We fly sea patrols under contract for coastguards and fishery agencies, and we build our own field equipment. We need an unarmed fixed-wing reconnaissance drone that works from ships' decks.

1. Volume: 24 aircraft a year.
2. Take-off mass 150 kg. This includes 35 kg of petrol and 10 kg of equipment still to be chosen. It must stay up for at least 10 hours.
3. It carries our thermal, zoom and wide cameras (68 x 78, 46 x 88 and 32 x 105 mm, 1 kg together). They must turn all round, and tilt from 5 degrees above the horizon to 90 below.
4. It carries two radar heads of 250 x 84 x 80 mm and 2.1 kg, each with two 360 mm antennas. Between them they need a clear view to left and right.
5. It uses a deck lane 8 m wide and a parking spot 4 m long. For stowage two people take it apart with hand tools, into sections no longer than 3.2 m.
6. It must stand 3.8 g in flight.
7. It touches down at no more than 27 m/s air speed, sinking at up to 2.1 m/s. The ship's 10 mm arresting rope pulls it with up to 2.7 kN, up to 20 degrees off line.
8. It lives in salt spray and rain, from -15 to +40 C.
9. Our equipment runs on 28 V.
10. A deckhand outside, or a command from the ship, must be able to stop the engine while the flight controls stay alive. Petrol vapour must be kept from the main electronics.
11. Cost aim: 60,000 euros an aircraft for made parts and assembly, without engine and electronics.

We have machining, sheet metal, welding, joinery and printing in house. Outside suppliers do casting, forging, laminating, moulding, sheet forming, extrusion, heat treatment and circuit boards.

## Design

**What the deck and the sea ask**

1. *Load cases.* At 3.8 g the wing lifts 3.8 x 150 x 9.81 = 5.6 kN. A sink of 2.1 m/s brings ½ x 150 x 2.1² = 331 J. The rope adds 2.7 kN.
2. *Fuel budget.* At 0.5 kg/kWh, 35 kg of petrol gives 70 kWh, so ten hours allow 7 kW on average. Assuming a lift-to-drag ratio of 11, 28 m/s and a propeller efficiency of 0.7, flight takes 5.4 kW. Electrics add about 0.5 kW. A 12 kW flat twin with an 800 W generator leaves power to climb.

**Keeping the propeller away from cameras and rope**

3. *Pusher engine, two booms.* A propeller in the nose would turn in front of the cameras. Behind the hull it needs the tail carried round it. A single boom below the 760 mm disc would have only 215 mm above the deck, where the hook works. Two 60 mm booms, 534 mm from the centre line, clear the disc by 125 mm.
4. *Inverted V tail.* Two fins and a tailplane need three moving surfaces. Two sloping panels need two, and they tie the booms together.
5. *Fuel about the balance point.* The tanks are centred at x 1235 and 1775, so equal use leaves their common centre at 1505, where the aircraft should balance. A selector draws on the fuller one.

**A wing that comes off**

6. *Span 6.96 m.* This leaves half a metre of the lane on each side. The wing splits 590 mm out, which makes each panel 2.88 m long.
7. *Tube spars.* A bent 7075 tube, 55 x 5, lies in two saddles. Half the lift acts about 1.48 m out. Less the weight outboard, some 2.8 kN m reaches the saddle: 2.8 kN m / 9,010 mm³ = 310 MPa of 480. Each panel slides 330 mm on to it and is held by one screw. A 12 mm dowel stops it pitching.
8. *Flaps.* With a lift coefficient of 1.3, stall is at 23.3 m/s and approach at 1.2 times that, 28 m/s: too fast. Flaps should give 1.8, and an approach at 24 m/s. Over the radar pods the trailing edge is fixed, since a flap there would touch the pod at about 15 degrees.
9. *Formed skins, not laminates.* Carbon would be lighter, but every skin would need hours of hand work in its mould. The cost aim decides for 1 mm polycarbonate, bonded to plywood ribs and, in the outer wings and control surfaces, to foam cores that keep it from buckling. The tub and rear hatch are PPSU, because petrol can reach them. The right wing root's lower skin must become so too: the tanks breathe through it, and petrol cracks polycarbonate.

**Stopping on a moving deck**

10. *Main gear: one steel bow.* It is 8 mm 42CrMo4. Rising 95 mm at 4.8 g, it stores ½ x 7.06 kN x 0.095 m = 335 J. Aluminium stores a third as much per volume, so it would be far bulkier at about the same mass. The bow is bolted to two beams that rock on pins, so its middle flexes too.
11. *Nose leg: spring and damper.* It carries about 25 kg, hence 55 J. Over 36 mm the damper takes 1,100 N x 0.036 m = 40 J and the spring 16 J. One joule to spare on an estimated mass proves little: the load with the rope pulling the nose down must be worked out, and the stroke or damper enlarged if it falls short.
12. *Hook.* It swings 22.1 degrees to either side, so the rod trails after the rope. The lever's tongue stops it, and widens to 16 mm for that: an end of the lever's own 12 mm would either stop it at 19.6, which is 0.4 short of the rope's 20, or catch the clevis by only 0.1 mm, against 0.57. Stowed, its spring (about 205 N at 32 mm) and its weight ask 7.6 N m. The 8 N m servo gives about 15 there through its linkage. A clutch frees the hook to fall.

**Force at the main moving axes**

| Axis | Needed | Available |
|---|---|---|
| Flap, 30 m/s | 0.4 x 551 Pa x 0.244 m² x 0.166 m = 8.9 N m | 10.2 rated |
| Aileron, 40 m/s | 0.3 x 980 x 0.109 x 0.109 = 3.5 N m | 6.3 |
| Ruddervator, 40 m/s | 0.3 x 980 x 0.07 x 0.098 = 2.0 N m | 6.4 |
| Camera pan (tilt turns less mass) | about 0.015 kg m² x 20 rad/s² = 0.3 N m, plus seal drag, still to be measured | 0.3 rated, 1 peak |
| Propeller, cruise | 5.4 kW at an assumed 6000 rpm = 8.6 N m | 18 |

The moment coefficients are assumptions. Nose steering has 8 N m. Its clutch slips at 16 N m, which is 240 N of drag on one wheel, 67 mm from the leg.

13. *Camera ball.* Pan and tilt each have a direct drive of the same design, which has no gear play. A slip ring allows endless turning. Lip seals and gaskets keep out spray.

**Petrol, heat and electricity**

14. *A closed wall.* The frame between tanks and electronics keeps a 4 mm web, and its cable looms are potted. The fuel pump and selector in the tank bay are ignition-protected. The hook's servo there is only sealed, and must give way to a protected one. The tanks breathe under the right wing root.
15. *Hot end.* The cowl is 1 mm aluminium and the firewall is faced with stainless steel, since the exhaust would scorch plastic and plywood.
16. *Cooling.* Four warm units hang under one aluminium plate, whose heat sink stands through the front hatch.
17. *Engine stop.* An outside switch and the autopilot's output lie in series with one relay, which cuts the fuel pump and the engine controller, and with it the ignition.

**Making 24 a year**

- Skins, tub, hatches: sheet formed over plugs, then trimmed. The two under skins of the tail are one shape.
- Frames, floors, ribs: plywood, cut by laser or router; tenons locate the floors.
- Fairings, boom sockets, longerons: PA12 powder printing, which needs no tools; closed shapes need openings for the powder.
- Spars and booms: stock tube, with sockets honed 0.3 mm over the tube that enters.
- Fittings: milled, turned or laser-cut, mostly in aluminium; axles, nose strut, hook rod and hook tip are hardened steel.
- Bow: laser-cut, rolled, drilled, then hardened.
- Tanks: rotomoulded HDPE. Tyres: moulded rubber.
- Bought: engine, propeller, servos, cameras, radars, electronics, bearings, dampers, springs and foam cut to shape.

**Cables and hoses**

Looms follow both hull walls. Each servo has its own cable. Wings, pods and tail have latching plugs on slack leads, joined by hand before the section goes home. Fuel crosses the firewall in a bulkhead union.

**Assembly and service**

1. Bond frames and floors into two skeletons, then into the tub.
2. Fit hook, main gear, nose gear and turret.
3. Fit engine, electronics and cooler.
4. Clamp the centre spar, slide on and bond the wing roots, which are built aside, and strap in the tanks.
5. Build wings, pods and tail aside, then plug them in, slide on wings and tail, and bolt on the pods.
6. Fit nose cap and probe, balance the aircraft with the weights on the nose frame, close the hatches, and test the stop circuit.

Wing servos are changed through covers in the upper skin. The aileron and ruddervator hinge wires draw out at the tips.

**Check against the brief**

| Target | Verdict |
|---|---|
| 24 a year | Suits the processes; output to be tested |
| 150 kg with 35 kg fuel and 10 kg spare | Short, and to be weighed: an estimated 105 to 107 kg empty leaves 8 to 10 kg, less what the brake and stronger gear below add. May petrol make up the rest? Ten hours at 5.9 kW burn 29.5 kg, an estimate without reserve that a flight must confirm first |
| 10 hours | About 12 estimated on 35 kg of petrol, fewer if some of it gives way to equipment; to be tested |
| Cameras | Travel met: endless, +10 to -100 degrees. Nose leg, main gear and belly mask part of the view aft: can you work with that? |
| Radar view | Met by the outboard antennas; the hull masks the inboard ones |
| 8 m lane, 4 m spot | Met: 6.96 and 3.56 m |
| 3.2 m sections, hand tools | Met: longest 2.88 m |
| 3.8 g | Spar met at 310 of 480 MPa; hull buckling estimated at 1.8 times the load, to be tested |
| 2.1 m/s sink | Short if one side lands first, which can overload the bow, and to be drop-tested: a level landing takes it to about 1,180 of 1,400 MPa. The nose leg's load with the rope pulling is still to be worked out |
| Rope | Angle met: the hook swings 22.1 degrees, past the rope's 20. Size met: the hook's bend is 2 x (12 - 5) = 14 mm wide inside, for 10 mm of rope; the pull of 2.7 kN is to be tested |
| 27 m/s | 24 estimated; to be tested |
| Salt, -15 to +40 C | To be tested, once the spars and fittings of bare aluminium are anodised; ailerons and ruddervators have 1.8 mm of end room to shrink |
| 28 V | Met with the engine running; the battery alone gives about 26 V, and less as it drains. Does your equipment accept that, or must a converter be added? |
| Engine stop | Met by the circuit; tested on each aircraft |
| Vapour | Closed wall and potted looms; to be leak-tested |
| Cost | Not costed; parts and working hours must be priced before release. Formed skins, stock tube and printed fairings serve it |

The main axles don't rock, so in a hard landing the inner wheel of a pair carries alone, with its bearings at an estimated three quarters of their rating. Landing on one side first is worse still: if that side takes all 331 J, its load grows 1.41 times, to about 1,670 MPa in the bow and 1.06 times the bearings' rating. Both must be made stronger, which costs mass, and the bearings by more than that, since a stronger bow is stiffer and loads them harder. The wheels have no brakes, so a parked aircraft must be lashed down. Until then it can roll into the crew, so the main wheels must get a parking brake, set before the rope comes off. How hard it must hold on a heeling deck, and where it fits beside the bow, is still to be worked out.

**Not yet fit for release**

The model that follows still lacks the stronger bow and bearings, the brake, the protected hook servo, the PPSU root skin and the anodising. All of them hold up its release, and so do the nose leg's sum, the pricing and the questions about petrol, voltage and view until they are settled.

design.py (build123d, millimetres) builds the pieces and their assembly, and ends with product, the parts list, where each made piece names the folder of its shop programs. Its other words: bodies: what moves as one, the first standing still; joins: how the copies of a body hold; joints: a tree, each at 0 in the pose drawn; stops: copies that meet at the end of a range; loops: pins that close a linkage; rolls: how it runs on the floor; springs: their two ends; cables: drawn only; order: each copy with the way it comes from, and how far; show: about six seconds of the product at work; along: threaded on before the wire is fixed; carries: the load of its use; yearly: how many are made in a year; spec: the ratings, loads, sizes and flows of such a product; drives: what moves each axis; tools: tool points with their payload. Part 1 of 7:

FILE: design.py
"""Shipborne twin-boom reconnaissance drone. X points aft from the nose, Y to starboard, Z up from the deck."""

import math
from bisect import bisect
from collections import defaultdict
from contextlib import contextmanager
from functools import cache
from itertools import accumulate

from build123d import *

# Rated at 150 kg: 3.8 g in flight (spars 310 MPa of 480, skins 13 MPa on foam that holds them flat to 21), and 2.7 kN on the hook, up to 20 degrees off line (rod 710 MPa).
# At 3.8 g each wing dowel puts 2 kN into its fork. The hull buckles at 1.8 times that flight load, and at 2.9 times a landing on the nose wheels.
# Rated sink 2.1 m/s: the main wheels rise 95 at 4.8 g (bow 1200 MPa of 1400, gear beams 205, wheel bearings 2.1 kN of 2.85); the nose leg takes 56 J in its stroke of 36 at 2.1 kN.

# ---------------------------------------------------------------- Sizes

BOND = 0.1  # glue line
RIM = 0.09  # half the glue line between the rims of two skins
DRAFT = math.tan(math.radians(2))
PITCH = {3: 0.5, 4: 0.7, 5: 0.8, 6: 1.0, 8: 1.25, 10: 1.5}  # ISO 261 coarse threads
CLEAR = {3: 3.4, 4: 4.5, 5: 5.5, 6: 6.6, 8: 9.0}  # ISO 273 clearance holes
WOOD_INSERT, INSERT_PILOT, INSERT_LENGTH = 7, 6, 10  # M4 screw-in insert

# Fuselage stations: x, keel, widest line, crown, half width, flare to the wing root, fullness below, depth of the flare below and above
HULL = (
    (0, 426, 432, 438, 6, 0, 2.2, 70, 80),
    (25, 406, 433, 477, 46, 0, 2.3, 70, 80),
    (60, 389, 435, 506, 88, 0, 2.5, 70, 80),
    (130, 371, 439, 536, 146, 0, 2.8, 70, 80),
    (250, 357, 446, 560, 198, 0, 3.2, 70, 80),
    (400, 351, 455, 579, 227, 0, 3.5, 70, 80),
    (600, 349, 468, 604, 244, 0, 3.8, 70, 80),
    (800, 348, 482, 627, 250, 0, 4.0, 70, 80),
    (950, 347, 499, 641, 253, 0, 4.1, 70, 80),
    (1100, 345, 534, 655, 267, 11, 4.2, 66, 80),
    (1200, 344, 567, 670, 287, 31, 4.3, 58, 85),
    (1300, 343, 589, 688, 303, 52, 4.4, 50, 100),
    (1450, 342, 595, 710, 308, 88, 4.5, 44, 120),
    (1600, 342, 595, 712, 303, 84, 4.5, 42, 120),
    (1750, 346, 595, 704, 296, 70, 4.4, 42, 90),
    (1870, 359, 595, 695, 285, 62, 4.3, 44, 70),
    (1955, 379, 595, 686, 267, 42, 4.1, 46, 65),
    (2000, 392, 595, 681, 254, 34, 4.0, 48, 65),
)
COWL = (
    HULL[-2],
    (2000, 392, 578, 680, 242, 10, 3.9, 48, 65),
    (2060, 411, 546, 674, 216, 0, 3.6, 50, 65),
    (2150, 439, 524, 662, 176, 0, 3.2, 50, 65),
    (2250, 473, 533, 650, 122, 0, 2.8, 50, 65),
    (2333, 520, 570, 640, 58, 0, 2.3, 50, 65),
)
COWL_RIM = [(2095, 720), (2058, 656), (2012, 616), (1987, 588), (2006, 556), (2056, 526), (2150, 511), (2240, 523), (2295, 556), (2340, 592)]  # the scoop, from the side
COWL_T, COWL_FORMER = 1, (6, 10)  # aluminium sheet, which the exhaust can't scorch; the former welded into its mouth: thickness, width
COWL_SCREWS = [(256, 590), (232, 470), (100, 650)]  # y, z on the firewall, where a driver passes the tank
CROWN_FULLNESS = 2.2
TUB_WALL, HATCH_WALL, HATCH_GAP = 3.0, 1.6, 0.3
NOSE_X, HATCH_X, TAIL_X, ROOT_Y = 90, 1000, 1955, 345  # where the nose cap, the front hatch and the tub end
PROBE_D, PROBE_X, PROBE_Z = 12, (-135, 45), 432
PROBE_SLEEVE = (15, 1.4, 43)  # keeps the probe's heat from the nose cap

# Frames: x, thickness, windows (y, z, width, height, corner radius)
FRAMES = {
    "nose": (225, 18, [(0, 500, 180, 44, 20), (0, 398, 200, 36, 16)]),
    "turret": (425, 12, [(0, 452, 300, 170, 60)]),
    "gear": (630, 18, [(-135, 462, 130, 110, 30), (135, 462, 130, 110, 30), (0, 545, 100, 60, 25)]),
    "bay": (830, 12, [(0, 497, 380, 190, 70)]),
    "tank": (HATCH_X, 24, [(0, 512, 350, 190, 60)]),
    "wing": (1400, 12, [(0, 570, 400, 190, 60)]),
    "spar": (1610, 12, [(0, 570, 300, 190, 50)]),
    "fire": (TAIL_X - 6, 12, []),
}
HATCH_SCREWS = {"nose": [(0, 150)], "turret": [(0, 190)], "gear": [(0, 205)], "bay": [(0, 215)], "tank": [(0, 215), (1, 150)], "wing": [(1, 280)], "spar": [(1, 280)], "fire": [(1, 170)]}  # hatch, y
EDGE_SCREWS = {"nose": 26, "turret": 26, "gear": 28, "bay": 34, "tank": 42}
BEVELLED = {"nose": 1, "tank": 1, "fire": -1}  # frames whose edges follow the taper of the hull, and the way that they widen
BEVEL_BOND = 0.18  # the glue line round those
BARRIER_T, TANK_LOOM = 4, (200, 458, 30)  # the tank frame's window keeps a floor and its two looms are potted, which shuts petrol vapour out of the electrics
LOOMS = {1: (5, 5, 4, 5, 5, 3, 3, 3, 3), -1: (5, 5, 4, 5, 5, 5, 3, 6)}  # the cables of each side, lane by lane
POTTED_R, LANE_R = 8.4, 13  # how closely they lie in the tank frame, and along the walls
SEAL_T, SEAL_LAP, SEAL_SQUEEZE, CROSS_SQUEEZE = 2.5, 8, 0.7, 0.6  # the hatches' seals, squeezed by three tenths
DRAINS, DRAIN_D, WELL_WALL, BOOT = (815, 978, 1350, 1704), 6, 2, (104, 1.5)  # in the keel; the turret's well, and its boot under the deck
LONGERONS = {"front": ("bay", "tank"), "rear": ("tank", "wing")}  # bonded under the tub's rim, from frame to frame
LONGERON, LONGERON_DROP, LONGERON_REACH, LONGERON_LEAN = (26, 28, 3), 10, 330, 35  # width, depth, wall; its top lies under the side seal, and inboard of the root rib
KEELSONS, KEELSON_Y, LIMBER_R = {"front": "rear tray", "rear": "front shelf"}, {"front": 100, "rear": 140}, 8  # three webs tie the belly to each of these floors
FLOOR_WINDOWS = {"rear shelf": [(1878, 0, 50, 170)], "front tray": [(730, -85, 110, 120), (730, 110, 90, 56), (730, 32, 130, 50)], "rear tray": [(912, side * y, 100, width) for side in (-1, 1) for y, width in ((32, 42), (152, 60))]}  # x, y, length, width
WEB_HOLE, WEB_PITCH = (84, 0.45), 115  # slots that lighten the flap's web: length, part of its depth
TENON, TENON_Y = 50, {"tray": 140, "shelf": 60}  # two at each end of a floor
LOOM_Y, LOOM_Z, LOOM_HOLE, FIRE_WAY = 250, 520, 44, (228, 545)
FIRE_FITTINGS = {"gland": (-1, 25, 30, 22), "union": (1, 12, 17, 6)}  # side, thread of 1.5 pitch, flats, length on the engine's side
FIRE_CABLES, FIRE_NUT, HOSE_TAIL = (6, 5, 3), 5, (10, 14, 5)  # through the gland; the nuts' height; a crimped hose end: diameter, length, bore
GROMMETS = {"loom": (TANK_LOOM[2], 24, 10, 3), "wall": (16, 12, 4, 2), "lead": (7, 5, 4, 1)}  # hole, bore, length, lip
ROOT_RIB_Y, ROOT_RIB_X, RIB_TENON = (331, 343), (1345, 1800), (581, 617)  # the spar frame's tenon: from z, to z
DECK_Z, DECK_WIDTH, TRAY_Z, TRAY_WIDTH, FLOOR_T, SHELF_Z, PLY = (440, 452), 350, 391, 400, 12, 405, 6
TANK, TANK_R, TANK_WALL, TANK_X, FILLER_X, FILLER_D, STRAP_X = (300, 450, 217), 50, 2.5, (1235, 1775), 70, 38, (-60, 10)  # 2 x 25.9 litres for 48.6 of petrol
FILLER_HEIGHT, NIPPLE_R, FILLER_COLLAR = 80, 26, (48, 58, 20)  # the necks stand through the rear hatch; collar: diameter, foot, length
TANK_PAD, TANK_PAD_AT = (9, 25, 120), (163, 515)  # the rear tank's stops on the spar frame
CHOCK_Y, CHOCK_T, CHOCK_TOP = 150, 12, 468  # the front tank's stops
VALVE_X, VALVE, VENT_HOSE = -88, (16, 22, 22, 14), 5  # a float valve at each tank's front, where the air is in a climb: hole, flange, depth, height
VENT_X, VENT_Y = (132, 150), 440  # the tanks breathe under the starboard stub, outside the propeller's disc and 360 from the nearer exhaust
TRIM, TRIM_Y, TRIM_Z, TRIM_SCREWS = (6, 85, 50), 110, 446, (-35, 5)  # two weights that set the centre of gravity

# Wing, in its own frame: X aft from the spar, Y along the spar and the hinge lines, Z up from the chord plane
SWEEP, DIHEDRAL = 2, 0.9
WING = Pos(1560, 0, 590) * Rot(0, 0, SWEEP) * Rot(DIHEDRAL, 0, 0)
WING_FOIL = (((0, -278, 382), (3340, -35, 296)), 0.15, 0.02)  # (station, leading edge, trailing edge); NACA 2415
SKIN, LIGHT_SKIN, PRINT_WALL, TIP_WALL = 1.0, 1.0, 2.0, 1.6
TAPE_T, TAPE_REACH = 0.4, 11  # the tape inside a leading edge
CONDUIT, SERVO_ROOM = (20, 0.5), (50, 8)  # for the cables: diameter, wall; the cores stand back so far from the ends of a servo's opening
PANEL_Y, FLAP_Y, SPLIT_Y, TIP_Y = 590, 862, 2335, 3340  # outer wing's root, flap's ends, aileron's end
UPPER_SEAM = 2356  # the upper skin is in two lengths, which fit the router
FLAP_COVE, AILERON_COVE, FLAP_WEB = 170, 197, 158
WING_TIP = [(TIP_Y, -35, 296, 0, 1), (3380, -18, 299, 5, 0.92), (3416, 6, 303, 10, 0.8), (3446, 44, 306, 16, 0.68), (3464, 90, 306, 21, 0.58), (3474, 135, 304, 24, 0.35)]  # station, edges, rise, thickness
TIP_BLUNT = 0.5  # keeps the tip's trailing edge 1 thick
SPAR_Z, SPAR, OUTER_SPAR, JOINER = 8, (60, 2.5, 1800), (36, 3, 1680, 2850), (55, 5, 300, 920)  # diameter, wall, stations
TIP_SPAR, FLAP_SPAR, FLAP_SPAR_AT, SPAR_BOSS_R = (30, 1.5, 2760, 3100), (22, 1), (210, 4.5), 14.5
REDUCER_LENGTH, REDUCER_WAIST, JOINER_BEND, LOCK_Y = 100, (41, 20), 500, 690  # waist: diameter, and the land that it leaves at each end
SOCKET_DEPTH = JOINER[3] - PANEL_Y + 1.5
TUBE_PLAY, TUBE_LEAD = 0.3, 1  # a socket is honed so much over the drawn tube that enters it, whose end is chamfered
DOWEL_D, DOWEL_X, DOWEL_Y = 12, -148, (326, 625)  # its inner end lies in line with the wing frame
FORK, FORK_THROAT, FORK_BOLTS = (20, 40, 118), 24, [(z, y) for y in (-43, -107) for z in (-11, 11)]  # the dowel's fork: width, height, length; its bolts from its outer end
WIRE_X, WIRE_HOLE, CONNECTOR_Z = 128, 22, 26
CONNECTORS = {"root": (WIRE_HOLE, 12, 18, 18), "pod": (14, 14, 12, 20)}  # the socket's seat and length, the plug's diameter and length
SADDLE_Y, SADDLE_WIDTH, SADDLE_SCREWS, SADDLE_BOLTS = 200, 24, 38, (-44, -72)
STUB_Y, STUB_NOSE, STUB_FADE, STUB_BLEND = (290, PANEL_Y - 0.2), 28, 0.84, 5  # its flare reaches so far ahead, fades from that part of the chord, and dies away over some 6 x 5
STUB_EDGE = 1.2  # each skin closes in by so much at the trailing edge, where it runs out on the chord plane
STUB_FILLET, STUB_GAP = (30, -26, 9), 0.3  # between the trailing edge and the fuselage: how far aft, where from the root, how gradual
STUB_RIBS, STUB_RIB_END, CLOSING_RIB_T = [(392, 6), (475, 9), (STUB_Y[1] - 9, 9)], 305, 3  # inboard face, thickness; the outer two carry the boom
DOUBLER_T, DOUBLER_X, DOUBLER_PLAY = 12, (1370, 1603), 0.7  # on the closing rib; spar and dowel cross it aslant, bedded in filled epoxy
BOOM_BOX, BOOM_WEBS, BOOM_WALL, BOOM_CLEAR, BOOM_LEAN = (-56, 250), (44, 170), 2.5, 1.5, (46, 30)  # the box round the boom's socket, its bulkheads and walls, and its air to spar and lower skin
BOOM_NOTCH = {1: (-52, 110, 35.4), -1: (258, 105, 22)}  # in the upper and the lower skin: start, length of its round end, half width
POD_RIB_Y, POD_BOLTS, POD_WIRE = 785, (-120, 60), (105, 767)
BRACKET_SCREWS, BRACKET_Y, BRACKET_WIDTH = (124, 146), (868, 2090), 12
FLAP_BEARING, FLAP_SHOULDERS, SHOULDER_SEAT, LUG_R = (6, 14, 6, 4, 10), (12, 20), 4.4, 10  # GE 6: bore, outside, widths of ball and ring, ball
TONGUE_T, TONGUE_R, TONGUE_LENGTH, HINGE_WIRE, HORN_T = 3, 5.5, 60, 4, 5
WIRE_EYE, WIRE_FLAT, WIRE_POINT, HINGE_BUSH = {"aileron": 3368, "tail": 308}, 12, 0.5, 6  # a hinge wire's flat end lies in a recess under the tip, on one screw
SIDE_PLAY, END_PLAY = 0.3, 1.8  # the far end of a surface has room to shrink in the cold
# Ribs: inboard face, thickness, what the rib carries
WING_RIBS = [(PANEL_Y + 0.2, 12, "root"), (POD_RIB_Y - 9, 18, "pod"), (BRACKET_Y[0] - 9, 18, "hinge"), (1150, 6, ""), (1433, 6, "flap"), (1774, 6, ""),
             (BRACKET_Y[1] - 9, 18, "hinge"), (UPPER_SEAM - 6, 12, ""), (2600, 6, ""), (2837, 6, "aileron"), (3085, 6, ""), (3319.5, 6, "")]

# Tail panel, in its own frame: X aft, Y down the hinge line from the boom, Z out of the upper face
BOOM_Y, BOOM_Z, BOOM, BOOM_X, SLEEVE, SLEEVE_X = 534, 628, (60, 1.5), (1718, 3070), (64, 2), (1588, 1935)
BOOM_BOLTS, BOOM_WIRE_X, BOOM_WIRE_HOLE, SOCKET_D, SOCKET_X = (1895, 2982), 1668, 22, 70, 2965
BOOM_SEATS = (SOCKET_D / 2 - 0.8, BOOM[0] / 2 + 1.2)  # where the two cross bolts bear
TAIL_SLOPE, TAIL_SWEEP = 34.5, 3.3
TAIL = Pos(3150, BOOM_Y, BOOM_Z) * Rot(-TAIL_SLOPE, 0, 0) * Rot(0, 0, -TAIL_SWEEP)
TAIL_FOIL = (((0, -75, 255), (100, -75, 255)), 0.125, 0)  # thickness
TAIL_Y, TAIL_ROOT_END, TAIL_COVE, TAIL_BLEND = (-526, -58), 58, 154, (40, 32)  # the leading edge blends forward into the boom: how far, and how wide to each side
TAIL_SPAR, TAIL_SPAR_X, TAIL_SPAR_Y, TAIL_WIRE_X = (22, 1.5), -15, (-562, 150), -46
TAIL_RIBS = [(-514, 6, ""), (-290, 6, ""), (TAIL_Y[1] - 6, 6, "tail")]
TAIL_TIP = [(TAIL_ROOT_END, -75, 255, 0, 1), (125, -75, 255, 0, 1), (195, -53, 255, 0, 0.95), (255, -4, 255, 0, 0.85), (305, 62, 255, 0, 0.72), (338, 135, 255, 0, 0.6), (355, 215, 255, 0, 0.7)]

# Control surfaces: section, ends, nose, lean of the nose above and below, hinge (x, z), servo shaft (x, z), horn's eye, its blade at the skin, its foot inside (ends, depth), the linkage's least leverage
SURFACES = {
    "flap": dict(foil=WING_FOIL, ends=(FLAP_Y, SPLIT_Y - 3), nose=175, lean=(50, 3), hinge=(180, -30), servo=(90, -3), eye=(205, -62), blade=(199, 215), foot=(195, 225, 9), leverage=0.64, range=[0, 35], speed=20),
    "aileron": dict(foil=WING_FOIL, ends=(SPLIT_Y + 5, TIP_Y - 3), nose=200, lean=(22, 22), hinge=(209, 0), servo=(128, 5), eye=(228, -39), blade=(221, 234), foot=(218, 244, 5), leverage=0.79, range=[-20, 20], speed=140),
    "tail": dict(foil=TAIL_FOIL, ends=(TAIL_Y[0] + 2.5, 190), nose=157, lean=(27, 27), hinge=(166, 0), servo=(58, 0), eye=(178, -31), blade=(174, 186), foot=(172, 196, 6), leverage=0.8, range=[-25, 25], speed=140),
}
SERVO_FACE = {kind: y for y, _, kind in WING_RIBS + TAIL_RIBS if kind in SURFACES}
TONGUE_Y = {"aileron": [WING_RIBS[7][0] - TONGUE_T, SERVO_FACE["aileron"] - TONGUE_T, WING_RIBS[-1][0] + PLY], "tail": [TAIL_RIBS[0][0] - TONGUE_T, SERVO_FACE["tail"] - TONGUE_T, 178.5]}
# The inner lug locates the flap; the outer one floats on its screw, 3 one way and 6.6 the other, as the wing bends
BALL_STATIONS = (BRACKET_Y[0] + BRACKET_WIDTH / 2 + 1.6 + FLAP_BEARING[2] / 2, BRACKET_Y[1] - BRACKET_WIDTH / 2 - 3 - FLAP_BEARING[2] / 2)
LUG_Y = [y - HORN_T / 2 for y in BALL_STATIONS]

# Servo and linkage, along the shaft from the mounting face
SERVO, SERVO_NOSE, SERVO_SCREWS = (66, 30, 72), 16, [(x, y) for x in (-42, 10) for y in (-10, 10)]
SERVO_PLUG = -34
SERVO_TORQUES = {"Servo": (8, 16), "Clutch servo": (8, 16), "Steering servo": (8, 16), "Flap servo": (16, 24)}  # N m, rated and peak
SERVO_SHAFT, SERRATION, ARM_HUB = 12, (10, 9.1, 24, 6), 8  # serration: outside, root, teeth, length
SERVO_BAY, BAY_R, BAY_TAIL_END = ((-56, 22), (-114, 52)), 6, 28  # the opening over a servo, from its shaft and its rib
COVER_T, COVER_GAP, COVER_EDGE, CLEAT = 1.5, 0.5, (12, 5), (24, 9, 6)  # screws from the edges; cleat: width, depth, overlap
ARM_R, ARM_Z, BALL_WIDTH, ROD_END_LENGTH, ARM_HOLE = 45, (9, 14), 7, 22, 28
ARMS, ARM_HALF, EYE_R = {"Servo arm": ARM_R, "Aileron servo arm": 41, "Tail servo arm": 32}, (4.6, 3.8), 4  # lengths; half widths at hub and end; a horn's end
SURFACE_ARMS = dict(zip(SURFACES, ARMS))
ROD_END = (11, 4.5, 6, 8.4)  # head, its width, shank, ball
HORN_Y = {kind: y + ARM_Z[1] - HORN_T for kind, y in SERVO_FACE.items()}
SURFACE_RIBS = {
    "flap": [LUG_Y[0] - PLY, HORN_Y["flap"] - PLY, LUG_Y[1] - PLY, SPLIT_Y - 3 - PLY],
    **{kind: [TONGUE_Y[kind][0] - SIDE_PLAY - PLY, HORN_Y[kind] - PLY, TONGUE_Y[kind][2] + TONGUE_T + END_PLAY] for kind in TONGUE_Y},
}

# Pods
POD_Y, POD_Z, POD, POD_X, POD_ENDS = 785, 499, (124, 104, 1.5, 36), (1335, 1860), (1125, 1975)  # section: width, height, wall, corner radius
PANEL_X, PANEL_Z, PANEL_T, RAIL, PANEL_SCREWS, FEED_X, FEED = (1326, 1864), (-61, 49), 5, (6, 15), (1380, 1597, 1815), (1440, 1800), (6.35, 12.7)  # feed: WR-42 waveguide
POD_TAIL, POD_PLAY = [(0, 124, -52, 52), (0.3, 118, -51, 53), (0.6, 96, -49, 56), (0.85, 58, -43, 59), (1, 18, -35, 57)], 0.35  # part of its length, width, keel, top; round a spigot
FEED_HOLE = (1780, -46)  # x, and angle on the tube's lower corners
POD_INSERT, POD_NOSE_SCREW, POD_SOCKET_Z, RADAR_SOCKETS = (10, 9, 14), 1343, 20, (-22, 0, 22)  # insert: thread, hole, length; the nose's screws lie behind the panels
PYLON_X, PYLON_WIDTH, PYLON_SCREWS, RADAR, RADAR_X, WHIP, WHIP_LENGTH = (1350, 1690), 52, (1470, 1550), (250, 84, 80), 1470, (1964, 0, -22), 76

# Landing gear
WHEEL_D, WHEEL_WIDTH, RIM_D, WHEEL_WEB, SPOKES, WHEEL_Y = 150, 22, 126, 7, 10, 67
HUB_LENGTH, RIM_T, BEAD = 46, 5, (10, 2.5)  # the hub runs on toward the leg, which spreads its bearings; the tyre's bead lies in a groove of the rim: width, depth
WHEEL_WINDOW = ((27, 3), (44, 6.5))  # the two arcs of a window: their distance from the axle, their radius
AXLE_D, WHEEL_BEARING, WHEEL_PRESS = 15, (15, 32, 9, 20.4), 0.025  # 6002: bore, outside, width, inner ring; the seat is N7
MAIN_X, MAIN_Y, BOW_T, BOW_TOP, BOW_X, BOW_FOOT, BOW_FLAT, BOW_RADII = 1684, 441, 8, 340, (1602, 1690), 22, 178, (150, 102)
BOW_TOE, BOW_SET = 6, 4.4  # the foot's corners; the bow is drawn parked, with level axles: free, each upper bend is so many degrees tighter
BOW_BOLTS = [(x, side * y) for x, y in ((1638, 135), (1672, 160)) for side in (-1, 1)]
# The bow is bolted to two beams that rock on pins in the spar frame and the firewall, so that its middle flexes too
BEAM_Y, BEAM_WIDTH, BEAM_FOOT, BEAM_WINDOW = 147.5, 18, ((1626, 1686), 44, 368), (1658, 74, 52, 7)  # foot: ends, width, top; window in the belly: x, length, width, corner radius
BEAM = [(1618, 357), (1626, 357), (1626, BOW_TOP), (1686, BOW_TOP), (1686, 356), (1790, 359), (1870, 372), (1941, 394), (1941, 417), (1922, 417), (1875, 391), (1800, 385), (1690, 385), (1618, 380)]
BEAM_PIN, BEAM_PINS, SLIPPER = 10, {"spar": (368, 7), "fire": (407, 14)}, (20, 18, 11.5, 2)  # pins: z, travel inboard; slipper: width, height, length, flange
NOSE_LEG = Pos(611, 0, WHEEL_D / 2) * Rot(0, -5, 0)
STRUT_D, STRUT_Z, LEG_D, LEG_Z, COLLAR_Z, BLOCK_Z, PIN_Z = 20, (56, 411), 28, (-16, 208), (244, 286), (290, 385), (160, 280, 405)
STRUT_BORE, STROKE, LEG_FLOOR, DAMPER = 16, COLLAR_Z[0] - LEG_Z[1], 18, (15, 6, 210)  # damper: diameter, rod, lower end
LEG_BUSH, LEG_BUSH_Z, LEG_PIN, LEG_DRAIN = (23, 15), (58, 189), 6, (3, 12.5)  # the leg slides on two bushes, under a wiper: diameter, length; drain: diameter, z
LEG_SPRING, SPRING_BORE, SPRING_SEAT_Z = (16.5, 3.2), 17, (146, 150)  # the spring lies in the strut's foot: diameter, wire
LIP_SEALS, LIP_SEAL_T = {20: 26, 40: 47}, 4  # shaft and seat
LEG_FLAT, COLLAR_D, CROSS_PIN, BLOCK_WIDTH, BUSH = 9, 32, 5, 56, (24, 30, 4, 28)  # bush: diameter, flange, its thickness, length
BUSH_BORE = STRUT_D + 0.1  # as pressed in; it still runs free at -20 C
BLOCK_BOLTS, BLOCK_SCREWS, STEER_Y = [(y, z) for y in (-19, 19) for z in (402, 432)], [(26, -19), (26, 19)], -80

# Hook
HOOK_X, HOOK_Z, HOOK_DROP, HOOK_ROD, HOOK_PIN, LEVER_R, LEVER_LEAN, LEVER_WIDTH = 1425, 328, 27.1, (6, 51, 517), 10, 70, 25, 12
SWIVEL_X, SWIVEL_STOP, CLEVIS = 27, (9.7, 8), (12, 6, 12, 7)  # the corners of the lever's tongue end the swing: their reach past the pin, half the width there; DIN 71752 G6 x 12: square, slot, its depth, nose
HOOK_TIP = (10, 490, 96, 12, 140, 68, 80, 7)  # diameter, start, shank, bend radius, turn, return, upturn, toe
HOOK_RANGE, HOOK_PILOT, TIP_PIN, STOP_PIN, STOP_R, PIN_PRESS = (0.5, 45), 15, (2, 24), 6, 61, 0.02  # degrees below level; the rod's plain length in the tip, and the pin that locks it
KEEL_T, KEEL_Y, KEEL_TOP, KEEL_SCREWS, HOOK_SERVO, SPRING_R, SPRING_PIN = 8, 6.2, (460, 375), (354, 367), (1560, 435), 32, (1572, 356)
HOOK_STOWED = 6  # degrees below level, clear of the bow's middle, which sags in a landing; only the rope lifts the hook higher
HOOK_DAMPER, HOOK_DAMPER_STUD = (12, 5, 74, 120, 50), 8  # diameter, rod, body, shut length between its balls, stroke; its M4 ends
DAMPER_POST, DAMPER_SPACER, KEEL_SCALLOP = (1586, 425), (10, 4.3, 13), 8  # on the tall keel plate; spacer: outside, bore, length; radius of the room for its eye in the low one
HOOK_SLOT = (HOOK_X + 13, 54, 23, 5)  # in the belly: x, length, width, corner radius
HOOK_LUG = (9.5, 11)  # the lugs under the belly: radius, and how far from the centre line their outer faces lie
KEEL_FLOOR, SPRING_Y, BLISTER_GAP = 346.5, 1, 0.4
HOOK_SPRING, SPRING_EYE, SPRING_END = (10, 2), 4.1, 16  # diameter, wire; the bore of its hooks, and their reach from the coils
BLISTER = [(1372, 4, 3), (1382, 9, 10), (1396, 13.5, 18), (1412, 15, 23), (1426, 15, 24), (1438, 14.6, 20)]  # x, half width, depth under the belly
HOOK = Pos(HOOK_X, 0, HOOK_Z) * Rot(0, HOOK_DROP, 0)

# Turret
TURRET, TURRET_R, TURRET_PAN, TURRET_TILT, TURRET_HOLE = (361, 0, 287), 107, 32, -20, 230
BALL_Y, BALL_WALL, BALL_SIDE, BALL_SPLIT, YOKE_Y, YOKE_T, YOKE_R, BRIDGE_Z = 61, 3.5, 5, -25, 62.5, 5, 78, (113, 125)
BALL_GASKET = 0.5  # squeezed by a fifth
WAY_BUSH = (0.4, 12, 2)  # lines the cables' way through bridge and side plate: wall, inner end, how far it stands out
CHEEK_GASKET, BRIDGE_WAY, IDLER_HOUSING = (2, 0.6, 5), 8, (32, 38, 10)  # gasket: thickness, squeeze, width; the cables' way; housing: diameter, flange, length
WINDOWS = {"large": (76, -22, 0), "medium": (54, 19, 16), "small": (32, 17, -15)}  # diameter, elevation, bearing
CAMERAS = {"thermal": (68, 78, 0, -36), "zoom": (46, 88, -27, 33), "wide": (32, 105, 27, 31)}  # lens, length, y, z
BALANCE, BALANCE_R, BALANCE_ANGLE = (32, 39), 62, 33  # the weight that balances the cameras: diameter and length, its inner end, its rise
CAMERA_X, CAMERA_SCREWS, BALL_SCREWS = 22, [(y, z) for y in (-44, 44) for z in (-58, 58)], [(y, z) for y in (-42, 42) for z in (-80, 80)]
CHEEK_SCREWS, BRIDGE_SCREWS, MOUNT_XY, MOUNT_HEIGHT = [(-48, -38), (48, -38), (0, 60)], (-55, 55), 50, 21.5
YOKE_TOP, TILT_DRIVER_Z, CHEEK_GRIP, WINDOW_T, CAMERA_PLATE_T, LEAD_R = 130, 86, 8, 2, 3, 22
DRIVE_D, DRIVE_LENGTH, DRIVE_BOLT_R, FLANGE_R, DRIVE_BEARING = 72, 27, 31.5, 15.5, (17, 26, 5, 19.9)  # 6803
DRIVE_SEAT = DRIVE_BEARING[1] + 0.03  # the thin outer rings are bonded with retaining compound

# Engine and propeller
CRANK_Z, ENGINE_X, FLANGE_X, PROP_D, PROP_HUB, PROP_BOLT_R, PROP_TURN = 595, 2081, 2353, 760, (64, 30), 24, 3.5
ENGINE_MOUNTS, ISOLATOR, ENGINE_PLATE_T, ENGINE_BOLT_R = [(y, z) for y in (-75, 75) for z in (-44, 44)], (28, 11, 20), 6, 38  # isolator: diameter, height, spigot
CYLINDER_X, SHIELD_T, PRESSURE_PLATE_T = 134, 0.4, 4
BARREL, BARREL_FINS, FIN_PITCH, FIN_T = (58, 50), (108, 78, 18), 7, 2.5  # diameter, foot; its fins: length, height, corner radius
HEAD_Y, HEAD_FINS, HEAD_BOLTS, PLUG_LEAN = (104, 112, 130), 8, (34, 22), 20  # the head's foot, its deck and the top of its fins
COIL, PLUG_CAP = ((34, 72), (40, 88), (10, 36)), (15, 34)  # an ignition coil ahead of each barrel; diameter, length
THROTTLE, EXHAUST = (34, -80), (2222, 76, 452, 24)  # throttle shaft from the engine's foot; stub: x, y, mouth, diameter
EXHAUST_HOLE, EXHAUST_HOLE_D = Pos(*EXHAUST[:2], 467) * Rot(10, -22, 0), 52  # square through the cowl; it lets the stub's flange pass
EXHAUST_FLANGE, EXHAUST_BOLT_R, PORT_Z, PORT_T, GASKET_T, LOCK_WIRE = (44, 3), 17.5, 493, 8, 1, (0.8, 2.6)  # a stub's flange under the muffler's; wire: diameter, height in the heads
BLADE = [(26, 44, 0.62, 58), (70, 44, 0.36, 48), (130, 56, 0.2, 35), (200, 57, 0.14, 26), (280, 45, 0.11, 19), (345, 30, 0.1, 16), (372, 19, 0.1, 15), (PROP_D / 2, 7, 0.15, 15)]  # radius, chord, thickness, angle

# The four warm units hang under one plate, whose heat sink stands through the front hatch into the airstream
COOLER, COLD_PLATE = Pos(830, 0, 618) * Rot(0, -6, 0), (156, 3, (-208, 157))  # on the plate's top, along the crown; width, thickness, ends
COOLER_SCREWS, PLATE_CLEAT = {"gear": 60, "bay": 60}, (12, 56, 26, 16)  # y on these frames; the cleat on the tank frame: thickness, width, depth, y of its screws
SINK, SINK_X, FINS, SINK_SEAL = (60, 7, 27), (-140, 130), (9, 1.5), (5, 13, 1.5)  # width, base, height; number, thickness; the seal's thickness, height and squeeze


def under_cooler(x, y):
    return [COOLER * Pos(x, y, -COLD_PLATE[1]) * Rot(180, 0, 0)]


# Avionics: length, width, height, sockets, what it is screwed to, its places there
UNITS = {
    "Battery": (146, 160, 100, 2, "front tray", [Pos(730, -85, TRAY_Z)]),
    "Autopilot": (120, 80, 45, 5, "front tray", [Pos(730, 110, TRAY_Z)]),
    "Radio": (110, 62, 34, 3, "cold plate", under_cooler(-90, 40)),
    "Video computer": (110, 70, 36, 3, "cold plate", under_cooler(-90, -40)),
    "Altimeter": (80, 56, 28, 1, "deck", [Pos(325, 125, DECK_Z[1])]),
    "Satellite antenna": (50, 50, 20, 1, "deck", [Pos(478, y, DECK_Z[1]) * Rot(0, 0, 90) for y in (-60, 60)]),
    "Axis driver": (56, 30, 10, 2, "deck", [Pos(478, -150, DECK_Z[1]) * Rot(0, 0, 90)]),
    "Air data unit": (64, 40, 24, 3, "nose", [Location(Plane((216, 0, 446), (0, 1, 0), (-1, 0, 0)))]),
    "Rectifier": (110, 70, 42, 2, "cold plate", under_cooler(78, -40)),
    "Fuel pump": (110, 56, 42, 3, "wing", [Location(Plane((1406, 150, 425), (0, 1, 0), (1, 0, 0)))]),
    "Fuel selector": (80, 50, 34, 4, "spar", [Location(Plane((1604, 172, 450), (0, 1, 0), (-1, 0, 0)))]),
    "Engine controller": (120, 70, 30, 6, "cold plate", under_cooler(80, 40)),
}
SOCKET_PITCH, SOCKET_HEIGHT, EAR_T = 20, 8, 4.5
SWITCHES = {"stop": (905, 434), "master": (870, 434)}  # x, z on the starboard side
BOARD_GAP = 8
BOARD, BOARD_AT, BOARD_HOLES = (140, 220, 1.6), Pos(912, 0, TRAY_Z + BOARD_GAP), [(x, y) for x in (-64, 64) for y in (-104, 0, 104)] + [(0, -62), (0, 62)]
PORTS = {  # the power board's sockets
    **{name: (-48 + 16 * k, -98) for k, name in enumerate(["tilt", "engine", "hook", "left pod", "left tail", "left aileron", "left flap"])},
    **{name: (-48 + 16 * k, 98) for k, name in enumerate(["radio", "stop", "pump", "right pod", "right tail", "right aileron", "right flap"])},
    "steering": (-58, -40), "pan": (-58, -22), "autopilot": (-58, 29), "probe": (-58, 64), "video": (-58, -62), "battery": (-30, 0), "generator": (30, 0),
}

# ---------------------------------------------------------------- Features


def steps(first, last, count):
    return [first + (last - first) * k / count for k in range(count + 1)]


def ring(radius, count, start=0):
    """Points (x, y) evenly round a circle."""
    return [(radius * math.cos(a), radius * math.sin(a)) for a in (math.radians(start + 360 * k / count) for k in range(count))]


def spot(place, *point):
    """A point of a placed frame, in the aircraft's."""
    return (place * Pos(*point)).position


def slab(x=(-5000, 5000), y=(-5000, 5000), z=(-5000, 5000)):
    """A box between two values on each axis."""
    (x0, x1), (y0, y1), (z0, z1) = sorted(x), sorted(y), sorted(z)
    return Solid.make_box(x1 - x0, y1 - y0, z1 - z0, Plane((x0, y0, z0)))


def rod(d, start, end):
    """A cylinder from one point to another."""
    way = Vector(end) - Vector(start)
    return Solid.make_cylinder(d / 2, way.length, Plane(Vector(start), z_dir=way))


def cut(*shapes):
    add(shapes, mode=Mode.SUBTRACT)


def keep(shape):
    add(shape, mode=Mode.INTERSECT)


def turned(*profile):
    """A body of revolution about Z, from its corners (radius, z)."""
    return Solid.revolve(Face(Wire.make_polygon([(r, 0, z) for r, z in profile])), 360, Axis.Z)


def bore(at, along, d, depth, kind="drill", lead=0):
    """A hole from a point on the surface: "drill" (pointed), "flat" (flat-bottomed), "ream", "seat" (bored), or "tap" (drilled three pitches deeper); lead is its chamfer."""
    r = d / 2
    if kind == "tap":
        core, end = r - PITCH[d] / 2, depth + 3 * PITCH[d]
        wall = [(r, depth), (core, depth), (core, end), (0, end + 0.6 * core)]
    else:
        wall = [(r, depth), (0, depth + 0.6 * r * (kind in ("drill", "ream")))]
    mouth = [(r + lead + 0.01, -0.01), (r, lead)] if lead else [(r, -0.01)]
    cut(Plane(Vector(at), z_dir=Vector(along)) * turned((0, -0.01), *mouth, *wall))


def fillet_inside(radius):
    """In a sketch: the round that a cutter leaves in each inside corner."""
    face = faces()[0]
    fillet([v for v in face.vertices() if sum(face.is_inside(Vector(v) + Vector(p)) for p in ring(0.2, 36, 3)) > 19], radius)


def sleeve(outside, inside, length, edge=0.4):
    """A turned bush on Z, its edges broken."""
    a, b = inside / 2, outside / 2
    with BuildPart() as part:
        add(turned((a + edge, 0), (b - edge, 0), (b, edge), (b, length - edge), (b - edge, length), (a + edge, length), (a, length - edge), (a, edge)))
    return part.part


def tube(d, wall, length):
    """A sawn length of tube or bar on Z."""
    with BuildPart() as part:
        with BuildSketch():
            Circle(d / 2)
            if wall:
                Circle(d / 2 - wall, mode=Mode.SUBTRACT)
        extrude(amount=length)
    return part.part


def handed(part, side):
    """The starboard piece (side 1), or its mirror image."""
    return part if side > 0 else mirror(part, Plane.XZ)


def eased(rows, x):
    """The row at x, on smooth curves that pass through the rows and never overshoot them."""
    k = min(max(bisect([r[0] for r in rows], x) - 1, 0), len(rows) - 2)
    step = rows[k + 1][0] - rows[k][0]
    t = (x - rows[k][0]) / step

    def slope(j, i):
        near = rows[max(j - 1, 0):j + 2]
        rates = [(b[i] - a[i]) / (b[0] - a[0]) for a, b in zip(near, near[1:])]
        p, q = rates[0], rates[-1]
        return 2 * p * q / (p + q) if p * q > 0 else 0

    return [(1 + 2 * t) * (1 - t) ** 2 * rows[k][i] + t * t * (3 - 2 * t) * rows[k + 1][i]
            + step * t * (1 - t) * ((1 - t) * slope(k, i) - t * slope(k + 1, i)) for i in range(1, len(rows[0]))]


def crossing(inside, a, b):
    """Where the test stops holding, between a (it holds) and b."""
    for _ in range(40):
        a, b = ((a + b) / 2, b) if inside((a + b) / 2) else (a, (a + b) / 2)
    return a


def curve(points):
    return Edge.make_spline(points, parameters=list(range(len(points))))


def strips(points, breaks):
    """A smooth curve through points, closed by a line, with one edge from each break to the next."""
    def way(k):
        if k in (0, len(points) - 1):
            return points[max(k, 1)] - points[max(k, 1) - 1]
        return (8 * (points[k + 1] - points[k - 1]) - points[k + 2] + points[k - 2]) / 12

    ends = [0, *breaks, len(points) - 1]
    edges = [Edge.make_spline(points[a:b + 1], [way(a), way(b)], parameters=list(range(b - a + 1)), scale=False) for a, b in zip(ends, ends[1:])]
    return Wire([*edges, Edge.make_line(points[-1], points[0])])


# ---------------------------------------------------------------- The fuselage's surface


def hull_width(x, z, rows=HULL):
    """Half the fuselage's width at x and z."""
    keel, mid, crown, half, flare, fullness, below, above = eased(rows, x)
    depth, power, reach = (mid - keel, fullness, below) if z < mid else (crown - mid, CROWN_FULLNESS, above)
    d = min(abs(z - mid), depth)
    return (1 - (d / depth) ** power) ** (1 / power) * (half + flare * math.exp(-(d / reach) ** 2) - DRAFT * d)


def hull_height(x, y, side):
    """The height of the belly (side -1) or the back (1) at x and y."""
    mid = eased(HULL, x)[1]
    return crossing(lambda z: hull_width(x, z) > abs(y), mid, mid + 300 * side)


@cache
def hull_curve(x, side, rows):
    """Points (y, z) from the widest line to the keel (side -1) or the crown (1), closer at the widest line."""
    keel, mid, crown = eased(rows, x)[:3]
    end = keel if side < 0 else crown
    fine = [(hull_width(x, z, rows), z) for z in (end + (mid - end) * (1 - t) ** 4 for t in steps(0, 1, 200))]
    fine[-1] = (0, end)
    run = [0, *accumulate(math.dist(a, b) for a, b in zip(fine, fine[1:]))]
    points = []
    for t in steps(0, 1, 16):
        s = run[-1] * (0.4 * t + 0.6 * t * t)
        k = min(bisect(run, s), len(run) - 1)
        f = (s - run[k - 1]) / (run[k] - run[k - 1])
        points.append(tuple(a + (b - a) * f for a, b in zip(fine[k - 1], fine[k])))
    return points


def hull_points(x, side, inset=0, rows=HULL):
    """The same, on the surface that lies inset inside the outer one."""
    here = hull_curve(x, side, rows)
    if not inset:
        return here
    before, after = max(x - 4, rows[0][0]), min(x + 4, rows[-1][0])
    fore, aft = hull_curve(before, side, rows), hull_curve(after, side, rows)
    between = [Vector(0, b[0] - a[0], b[1] - a[1]) for a, b in zip(here, here[2:])]
    points = []
    for (y, z), a, b, across in zip(here, fore, aft, [Vector(0, -DRAFT, side), *between, Vector(0, -1, 0)]):
        normal = Vector(after - before, b[0] - a[0], b[1] - a[1]).cross(across).normalized() * side
        shift = inset / (1 - normal.X ** 2)
        points.append((y + normal.Y * shift, z + normal.Z * shift))
    return points


def hull_section(x, side, inset, skirt):
    """The lower or upper half of a section, which runs on past the widest line by skirt."""
    half = hull_points(x, side, inset)
    half = [(half[0][0] + DRAFT * skirt, half[0][1] - side * skirt), *half]
    return strips([Vector(x, y, z) for y, z in half] + [Vector(x, -y, z) for y, z in half[-2::-1]], (5, 9, 13, 21, 25, 29))


@cache
def hull_body(side, inset, first, last, skirt=10):
    return Solid.make_loft([hull_section(x, side, inset, skirt) for x in steps(first, last, max(round((last - first) / 30), 3))])


def hull_side(x, inset, rows=HULL):
    """Points from the crown round the starboard side to the keel."""
    return [Vector(x, y, z) for y, z in hull_points(x, 1, inset, rows)[:0:-1] + hull_points(x, -1, inset, rows)]


def hull_loop(points):
    """The whole section, from its starboard side."""
    return Wire([Edge.make_spline([Vector(p.X, p.Y * side, p.Z) for p in points], [(0, side, 0), (0, -side, 0)]) for side in (1, -1)])


def rim_line():
    """The widest line in side view, where tub and hatches part."""
    return Edge.make_spline([Vector(x, 0, eased(HULL, x)[1]) for x in steps(0, 2000, 40)])


def past_rim(side, gap=0):
    """All that lies above (side 1) or below the widest line, from gap short of it."""
    line = Pos(0, -500, -side * gap) * rim_line()
    corners = [line @ 1, line @ 1 + Vector(0, 0, 500 * side), line @ 0 + Vector(0, 0, 500 * side), line @ 0]
    return Solid.extrude(Face(Wire([line, *(Edge.make_line(a, b) for a, b in zip(corners, corners[1:]))])), (0, 1000, 0))


def hull_shell(side, wall, first, last):
    with BuildPart() as shell:
        add(hull_body(side, 0, first - 20, last + 45))
        cut(hull_body(side, wall, first - 21, last + 44, 18), past_rim(-side, HATCH_GAP * (side > 0)))
        keep(slab((first, last), (-ROOT_Y, ROOT_Y)))
    return shell.part


def hull_seat(x, y, z):
    """The frame on the outer surface at a point of it, with Z pointing out."""
    slope_x, slope_z = (hull_width(x + 1, z) - hull_width(x - 1, z)) / 2, (hull_width(x, z + 0.2) - hull_width(x, z - 0.2)) / 0.4
    return Location(Plane((x, y, z), z_dir=Vector(-slope_x, math.copysign(1, y), -slope_z)))


def inner_width(x, z, wall):
    """Half the width of the room inside a wall, and the slope of the side there."""
    slope_x, slope_z = (hull_width(x + 1, z) - hull_width(x - 1, z)) / 2, (hull_width(x, z + 0.2) - hull_width(x, z - 0.2)) / 0.4
    return hull_width(x, z) - wall * math.hypot(1, slope_x, slope_z), slope_z


def hatch_seats(frame):
    """(hatch, seat) for each hatch screw on a frame; the tank frame carries the ends of both hatches."""
    def station(hatch):
        return FRAMES[frame][0] + (frame == "tank") * (10 * hatch - 5)

    for side in (-1, 1):
        for hatch, y in HATCH_SCREWS[frame]:
            yield hatch, hull_seat(station(hatch), side * y, hull_height(station(hatch), y, 1))
        if frame in EDGE_SCREWS:
            z = eased(HULL, station(0))[1] + EDGE_SCREWS[frame]
            yield 0, hull_seat(station(0), side * hull_width(station(0), z), z)


def frame_faces(frame):
    x, thickness, _ = FRAMES[frame]
    return x - thickness / 2, x + thickness / 2


# ---------------------------------------------------------------- The surfaces of wing and tail


def naca(f, side, thickness, camber):
    """Height of a four-digit NACA section, as a part of its chord, at the part f of it."""
    half = 5 * thickness * (0.2969 * math.sqrt(f) - 0.126 * f - 0.3516 * f ** 2 + 0.2843 * f ** 3 - 0.1015 * f ** 4)
    return camber * (1 - ((f - 0.4) / (0.4 if f < 0.4 else 0.6)) ** 2) + side * half


def foil_point(foil, y, f, side, inset=0):
    """A point on the upper (side 1) or lower surface at the station y, or inset inside it."""
    (lead, trail), shape = eased(foil[0], y), foil[1:]
    a, b = max(f - 1e-7, 0), f + 1e-7
    way = Vector(b - a, 0, naca(b, side, *shape) - naca(a, side, *shape)).normalized() if f else Vector(0, 0, side)
    return Vector(lead + f * (trail - lead) + side * way.Z * inset, y, naca(f, side, *shape) * (trail - lead) - side * way.X * inset)


def foil_part(foil, y, x, side=1, inset=0):
    """The part of the chord at which that surface reaches x."""
    return crossing(lambda f: foil_point(foil, y, f, side, inset).X < x, 0, 1)


def foil_height(foil, y, x, side, inset=0):
    return foil_point(foil, y, foil_part(foil, y, x, side, inset), side, inset).Z


def foil_points(foil, y, inset=0, end=None):
    """Points round the nose, from the upper surface at x = end (the trailing edge, if none) to the lower one."""
    last = {side: 1 if end is None else foil_part(foil, y, end, side, inset) for side in (1, -1)}
    return [foil_point(foil, y, last[side] * t * t, side, inset) for side, run in ((1, steps(1, 0, 16)), (-1, steps(0, 1, 16)[1:])) for t in run]


def foil_loop(points):
    return Wire([curve(points), Edge.make_line(points[-1], points[0])])


def foil_body(foil, stations, inset=0, end=None):
    return Solid.make_loft([foil_loop(foil_points(foil, y, inset, end)) for y in stations], ruled=True)

def tip_body(foil, rows, inset=0, start=0.0, blunt=0.0):
    """A rounded tip through rows of station, edges, rise and thickness; with inset, the room inside it. Its trailing edge gains blunt a side toward its end."""
    first, last, loops = rows[0][0] + start, rows[-1][0] - 14 * inset, []
    for y in (first + (last - first) * (1.5 * t - 0.5 * t ** 2.6) for t in steps(0, 1, 14)):
        lead, trail, rise, thickness = eased(rows, y)
        edges = (lead + 2 * inset, trail - 14 * inset)
        thick, camber = ((part * thickness * (trail - lead) - less) / (edges[1] - edges[0]) for part, less in ((foil[1], 2.1 * inset), (foil[2], 0)))
        points, gain = foil_points((((0, *edges), (1, *edges)), thick, camber), 0), blunt * (y - first) / (last - first) / (trail - lead)
        loops.append(foil_loop([p + Vector(0, y, rise + math.copysign(gain * (p.X - lead), len(points) / 2 - k)) for k, p in enumerate(points)]))
    return Solid.make_loft(loops)


def skin_section(foil, y, side, inset, skirt, cove):
    """Half a section from the leading edge to the cove, where it turns in to the chord plane and runs on by skirt."""
    nose = [foil_point(foil, y, 0.55 * t * t, side, inset) for t in steps(0.008, 1, 16)]
    back = [foil_point(foil, y, f, side, inset) for f in steps(0.55, foil_part(foil, y, cove - 5), 3)]
    corner, turn = 5 - inset, math.atan2(back[-1].Z - back[-2].Z, back[-1].X - back[-2].X)
    centre = back[-1] + Vector(math.sin(turn), 0, -math.cos(turn)) * corner * side
    wall = centre + Vector(1, 0, side * DRAFT).normalized() * corner
    crest = centre + (back[-1] + wall - 2 * centre).normalized() * corner
    heel = Vector(wall.X + DRAFT * (abs(wall.Z) + skirt), y, -side * skirt)
    toe = Vector(nose[0].X - 2 * DRAFT * (abs(nose[0].Z) + skirt), y, -side * skirt)
    return Wire([Edge.make_line(toe, nose[0]), curve(nose), Edge.make_spline(back), Edge.make_three_point_arc(back[-1], crest, wall), Edge.make_line(wall, heel), Edge.make_line(heel, toe)])


def wing_skin_body(face, inset, past):
    """The upper (face 1) or lower half of the outer wing; the lower one ends sooner in front of the flap."""
    far = AILERON_COVE + 12
    jog = [(PANEL_Y - past, FLAP_COVE), (SPLIT_Y - 1.5 + inset, FLAP_COVE), (SPLIT_Y + 1.5 + inset, far)]
    rows = [*jog, (TIP_Y + past, far)] if face < 0 else [(y, far) for y in steps(PANEL_Y - past, TIP_Y + past, 6)]
    return Solid.make_loft([skin_section(WING_FOIL, y, face, inset, past, cove) for y, cove in rows], ruled=face < 0)


def tail_skin_body(inset, past):
    half = (TAIL_Y[1] - TAIL_Y[0]) / 2 + past
    return Solid.make_loft([skin_section(TAIL_FOIL, y, 1, inset, past, TAIL_COVE + 12) for y in (-half, half)], ruled=True)


def surface_corners(kind, y, face, inset, skirt):
    """Half the section of a control surface: toe, three points of the shoulder, and heel; toe and heel lie skirt past the chord plane."""
    sizes = SURFACES[kind]
    lean, trail = math.radians(sizes["lean"][face < 0]), eased(sizes["foil"][0], y)[1]
    shoulder, radius = sizes["nose"] + 25, 5
    drop = math.atan2(abs(foil_height(sizes["foil"], y, shoulder, face)), trail - shoulder)
    a, b = normals = Vector(-math.cos(lean), math.sin(lean)), Vector(math.sin(drop), math.cos(drop))
    p, q = levels = a.X * sizes["nose"] - radius, b.X * trail - radius
    centre = Vector(p * b.Y - q * a.Y, a.X * q - b.X * p) / (a.X * b.Y - a.Y * b.X)
    toe, heel = (Vector((level + radius - inset + skirt * n.Y) / n.X, -skirt) for n, level in zip(normals, levels))
    return [Vector(v.X, y, v.Y * face) for v in (toe, *(centre + n * (radius - inset) for n in (a, (a + b).normalized(), b)), heel)]


def surface_body(kind, face, inset, past):
    (first, last), loops = SURFACES[kind]["ends"], []
    for y in steps(first - past, last + past, 4):
        p = surface_corners(kind, y, face, inset, past)
        loops.append(Wire([Edge.make_line(*p[:2]), Edge.make_three_point_arc(*p[1:4]), Edge.make_line(*p[3:]), Edge.make_line(p[4], p[0])]))
    return Solid.make_loft(loops)


def surface_loop(kind, y, inset, blunt):
    """The whole section of a control surface, cut off where it has thinned to twice blunt."""
    halves = [[*surface_corners(kind, y, face, inset, -0.3)[:4], surface_corners(kind, y, face, inset, -blunt)[4]] for face in (1, -1)]
    edges = [Edge.make_line(a, b) for a, b in zip(*(half[::4] for half in halves))]
    for p in halves:
        edges += [Edge.make_line(*p[:2]), Edge.make_three_point_arc(*p[1:4]), Edge.make_line(*p[3:])]
    return Wire.combine(edges)[0]


def wire_way(y):
    """Where the cables cross a wing station: their way is straight from the pod to the aileron's servo."""
    first, last = POD_RIB_Y, SERVO_FACE["aileron"] - 100
    a, b = ((foil_height(WING_FOIL, at, WIRE_X, 1) + foil_height(WING_FOIL, at, WIRE_X, -1)) / 2 + 3 for at in (first, last))
    return WIRE_X, y, a + (b - a) * (y - first) / (last - first)


def root_station(x, z=0, side_y=ROOT_Y):
    """The wing's station at which x and z of its frame lie side_y from the centre line."""
    sweep, rise = math.radians(SWEEP), math.radians(DIHEDRAL)
    return ((side_y - x * math.sin(sweep)) / math.cos(sweep) + z * math.sin(rise)) / math.cos(rise)


@cache
def root_flare(f, face):
    """How far the fuselage's flare stands off the plain wing where the two meet, at the part f of the chord."""
    if f > STUB_FADE:
        t = (1 - f) / (1 - STUB_FADE)
        return root_flare(STUB_FADE, face) * t * t * (3 - 2 * t)
    plain, ahead = foil_point(WING_FOIL, ROOT_Y, f, face), STUB_NOSE * (1 - f) ** 3
    at = spot(WING, plain.X - ahead, root_station(plain.X - ahead), 0)
    height = max(face * (hull_height(at.X, ROOT_Y, face) - at.Z), 0.7 * abs(plain.Z))
    return Vector(-ahead, 0, (face * height - plain.Z) * min(f / 0.003, 1))


def stub_point(y, f, face):
    """A point of the centre wing, whose surface leaves the fuselage's flare at a tangent and runs out into the plain wing."""
    plain, flare, (reach, middle, ease) = foil_point(WING_FOIL, y, f, face), root_flare(f, face), STUB_FILLET
    out = y - root_station(plain.X + flare.X, plain.Z + flare.Z)
    return plain + flare * (2 / (1 + math.exp(out / STUB_BLEND))) + Vector(reach * f ** 6 / (1 + math.exp((out - middle) / ease)), 0, -face * STUB_EDGE * f ** 60)


def stub_points(y, face, inset):
    """From the leading to the trailing edge at a station, on the surface that lies inset inside."""
    here, before, after = ([stub_point(at, t * t, face) for t in steps(0.008, 1, 20)] for at in (y, y - 1, y + 1))
    chordwise = [Vector(0, 0, face), *(b - a for a, b in zip(here, here[2:])), here[-1] - here[-2]]
    normals = [way.cross(b - a).normalized() * face for way, a, b in zip(chordwise, before, after)]
    points = [p - Vector(n.X, 0, n.Z) * (inset / (1 - n.Y ** 2)) for p, n in zip(here, normals)]
    return points[:-1] + [points[-1] - chordwise[-1].normalized() * inset]


def stub_body(face, inset, past):
    """The upper (face 1) or lower half of the centre wing, which runs on past the chord plane."""
    def section(y):
        points = stub_points(y, face, inset)
        toe, heel = (Vector(p.X + way * 2 * DRAFT * (face * p.Z + past), y, -face * past) for p, way in ((points[0], -1), (points[-1], 1)))
        return Wire([Edge.make_line(toe, points[0]), curve(points), Edge.make_line(points[-1], heel), Edge.make_line(heel, toe)])

    return Solid.make_loft([section(y) for y in steps(STUB_Y[0] - past, STUB_Y[1] + past, 48)])


def stub_root_edge(face):
    """In plan: where a skin of the centre wing meets the fuselage, along its flat side and round its taper."""
    def meet(x):
        width = min(hull_width(x, eased(HULL, x)[1]), ROOT_Y) if x > corner else ROOT_Y
        return tuple(spot(WING.inverse(), x, width + STUB_GAP, hull_height(x, ROOT_Y, face)))[:2]

    corner = crossing(lambda x: hull_width(x, eased(HULL, x)[1]) > ROOT_Y, 1500, 2000)
    return [meet(x) for x in (1230, 1290, 1400, 1600, 1800, *steps(corner, TAIL_X, 5))]


def boom_notch(face):
    """In plan: the notch that a skin of the centre wing has for the boom's socket."""
    start, length, half = BOOM_NOTCH[face]
    axis = Pos(start + length, root_station(start + length, 30, BOOM_Y)) * Rot(0, 0, -SWEEP)
    corners = [(0, half), (400, half), (400, -half), (0, -half)]
    return axis * Face(Wire([Edge.make_ellipse(length, half, start_angle=90, end_angle=270), *Wire.make_polygon(corners, close=False).edges()]))


# ---------------------------------------------------------------- Fuselage


@cache
def make_tub():
    """The lower shell, from the nose cap to the firewall."""
    with BuildPart() as tub:
        add(hull_shell(-1, TUB_WALL, NOSE_X, TAIL_X))
        cut(rod(TURRET_HOLE, (TURRET[0], 0, 300), (TURRET[0], 0, 420)), belly_slot(0, *HOOK_SLOT), *(belly_slot(side * BEAM_Y, *BEAM_WINDOW) for side in (1, -1)))
        bore(spot(NOSE_LEG, 0, 0, 270), NOSE_LEG.z_axis.direction, 38, 14, "flat")
        for x in DRAINS:
            bore((x, 0, 340), (0, 0, 1), DRAIN_D, 14)
        for seat in map(switch_seat, SWITCHES):
            bore(spot(seat, 0, 0, 0.5), -seat.z_axis.direction, 6.2, 5)
    return tub.part


def belly_slot(y, x, *sizes):
    with BuildPart() as slot:
        with BuildSketch(Plane.XY.offset(330)):
            with Locations((x, y)):
                RectangleRounded(*sizes)
        extrude(amount=28)
    return slot.part


def switch_seat(name):
    x, z = SWITCHES[name]
    return hull_seat(x, hull_width(x, z), z)


def sink_window():
    """The front hatch's opening for the heat sink, in plan."""
    reach = SINK_SEAL[0] - SINK_SEAL[2]
    first, last = (spot(COOLER, x, 0, SINK_SEAL[1] - 3) for x in (SINK_X[0] - reach, SINK_X[1] + reach))
    outline = Wire.make_rect(last.X - first.X, SINK[0] + 2 * reach)
    return Pos((first.X + last.X) / 2, 0, first.Z - 20) * Face(outline.fillet_2d(reach + 1, outline.vertices()))


HATCH_ENDS = [(NOSE_X, HATCH_X - 0.25), (HATCH_X + 0.25, TAIL_X)]


@cache
def make_hatch(number):
    """The front (0) and the rear hatch, which together are the whole back of the fuselage."""
    with BuildPart() as hatch:
        add(hull_shell(1, HATCH_WALL, *HATCH_ENDS[number]))
        for frame in FRAMES:
            for which, seat in hatch_seats(frame):
                if which == number:
                    bore(spot(seat, 0, 0, 0.5), -seat.z_axis.direction, CLEAR[4], 4)
        if not number:
            extrude(sink_window(), 100, (0, 0, 1), mode=Mode.SUBTRACT)
        for x in TANK_X * number:
            cut(rod(FILLER_COLLAR[0], (x + FILLER_X, 0, 660), (x + FILLER_X, 0, 720)))
    return hatch.part


SIDE_SEALS = [(NOSE_X + 15, frame_faces("tank")[0]), (frame_faces("tank")[1], frame_faces("fire")[0])]
CROSS_SEALS = {"nose": ((NOSE_X + 1, NOSE_X + 13), TUB_WALL + 0.6), **{frame: (frame_faces(frame), TUB_WALL + BOND) for frame in ("tank", "fire")}}


@cache
def make_side_seal(number, side):
    """Bonded inside the tub's rim and on the wing's root, it stands up inside a hatch's edge and presses on it"""
    def section(x):
        mid, root = eased(HULL, x)[1], ROOT_Y + 0.15

        def wall(z):
            return inner_width(x, z, TUB_WALL if z < mid else HATCH_WALL - SEAL_SQUEEZE)

        edge = crossing(lambda z: wall(z)[0] > root, mid + HATCH_GAP, mid + 90)
        top = edge + SEAL_LAP / math.hypot(1, wall(edge + 2)[1])
        outer = [Vector(x, min(wall(z)[0], root), z) for z in (top, edge, edge - 2 * HATCH_GAP, edge - SEAL_LAP)]
        inward = Vector(0, -1, wall(top)[1]).normalized()
        return Wire.make_polygon([*outer, outer[3] - Vector(0, SEAL_T, 0), outer[2] - Vector(0, SEAL_T, -inward.Z * SEAL_T / 2), outer[0] + inward * SEAL_T])

    first, last = SIDE_SEALS[number]
    with BuildPart() as seal:
        add(Solid.make_loft([section(x) for x in steps(first, last, 44)], ruled=True))
    return handed(seal.part, side)


@cache
def make_cross_seal(name):
    """Lies under the end of a hatch, on the nose cap's spigot or on a frame; the screws' inserts limit its squeeze"""
    def section(x):
        halves = [hull_points(x, 1, depth) for depth in (HATCH_WALL - CROSS_SQUEEZE, inset)]
        a, b = ([Vector(x, y, z) for y, z in half] + [Vector(x, -y, z) for y, z in half[-2::-1]] for half in halves)
        return Wire([curve(a), Edge.make_line(a[-1], b[-1]), curve(b[::-1]), Edge.make_line(b[0], a[0])])

    ends, inset = CROSS_SEALS[name]
    with BuildPart() as seal:
        add(Solid.make_loft([section(x) for x in ends], ruled=True))
        for _, seat in () if name == "nose" else hatch_seats(name):
            cut(seat * rod(WOOD_INSERT + 0.5, (0, 0, 0), (0, 0, -6)))
    return seal.part


@cache
def make_nose_cap():
    """Carries the probe, and is bonded into the tub by its spigot."""
    def loft(stations, inset):
        return Solid.make_loft([hull_loop(hull_side(x, inset)) for x in stations])

    face = NOSE_X - 0.15
    with BuildPart() as cap:
        add(loft([face * (0.6 * t + 0.4 * t * t) for t in steps(0.012, 1, 8)], 0))
        add(loft(steps(face - 4, face + 14, 4), TUB_WALL + 0.6))
        cut(loft(steps(30, face + 16, 4), TUB_WALL + 2.5))
        add(rod(PROBE_SLEEVE[0] + 6, (22, 0, PROBE_Z), (PROBE_X[1] + 3, 0, PROBE_Z)))
        cut(rod(PROBE_SLEEVE[0] + 0.2, (-5, 0, PROBE_Z), (PROBE_X[1], 0, PROBE_Z)), rod(PROBE_D + 1.5, (40, 0, PROBE_Z), (60, 0, PROBE_Z)))
    return cap.part


@cache
def make_probe_sleeve():
    return tube(*PROBE_SLEEVE)
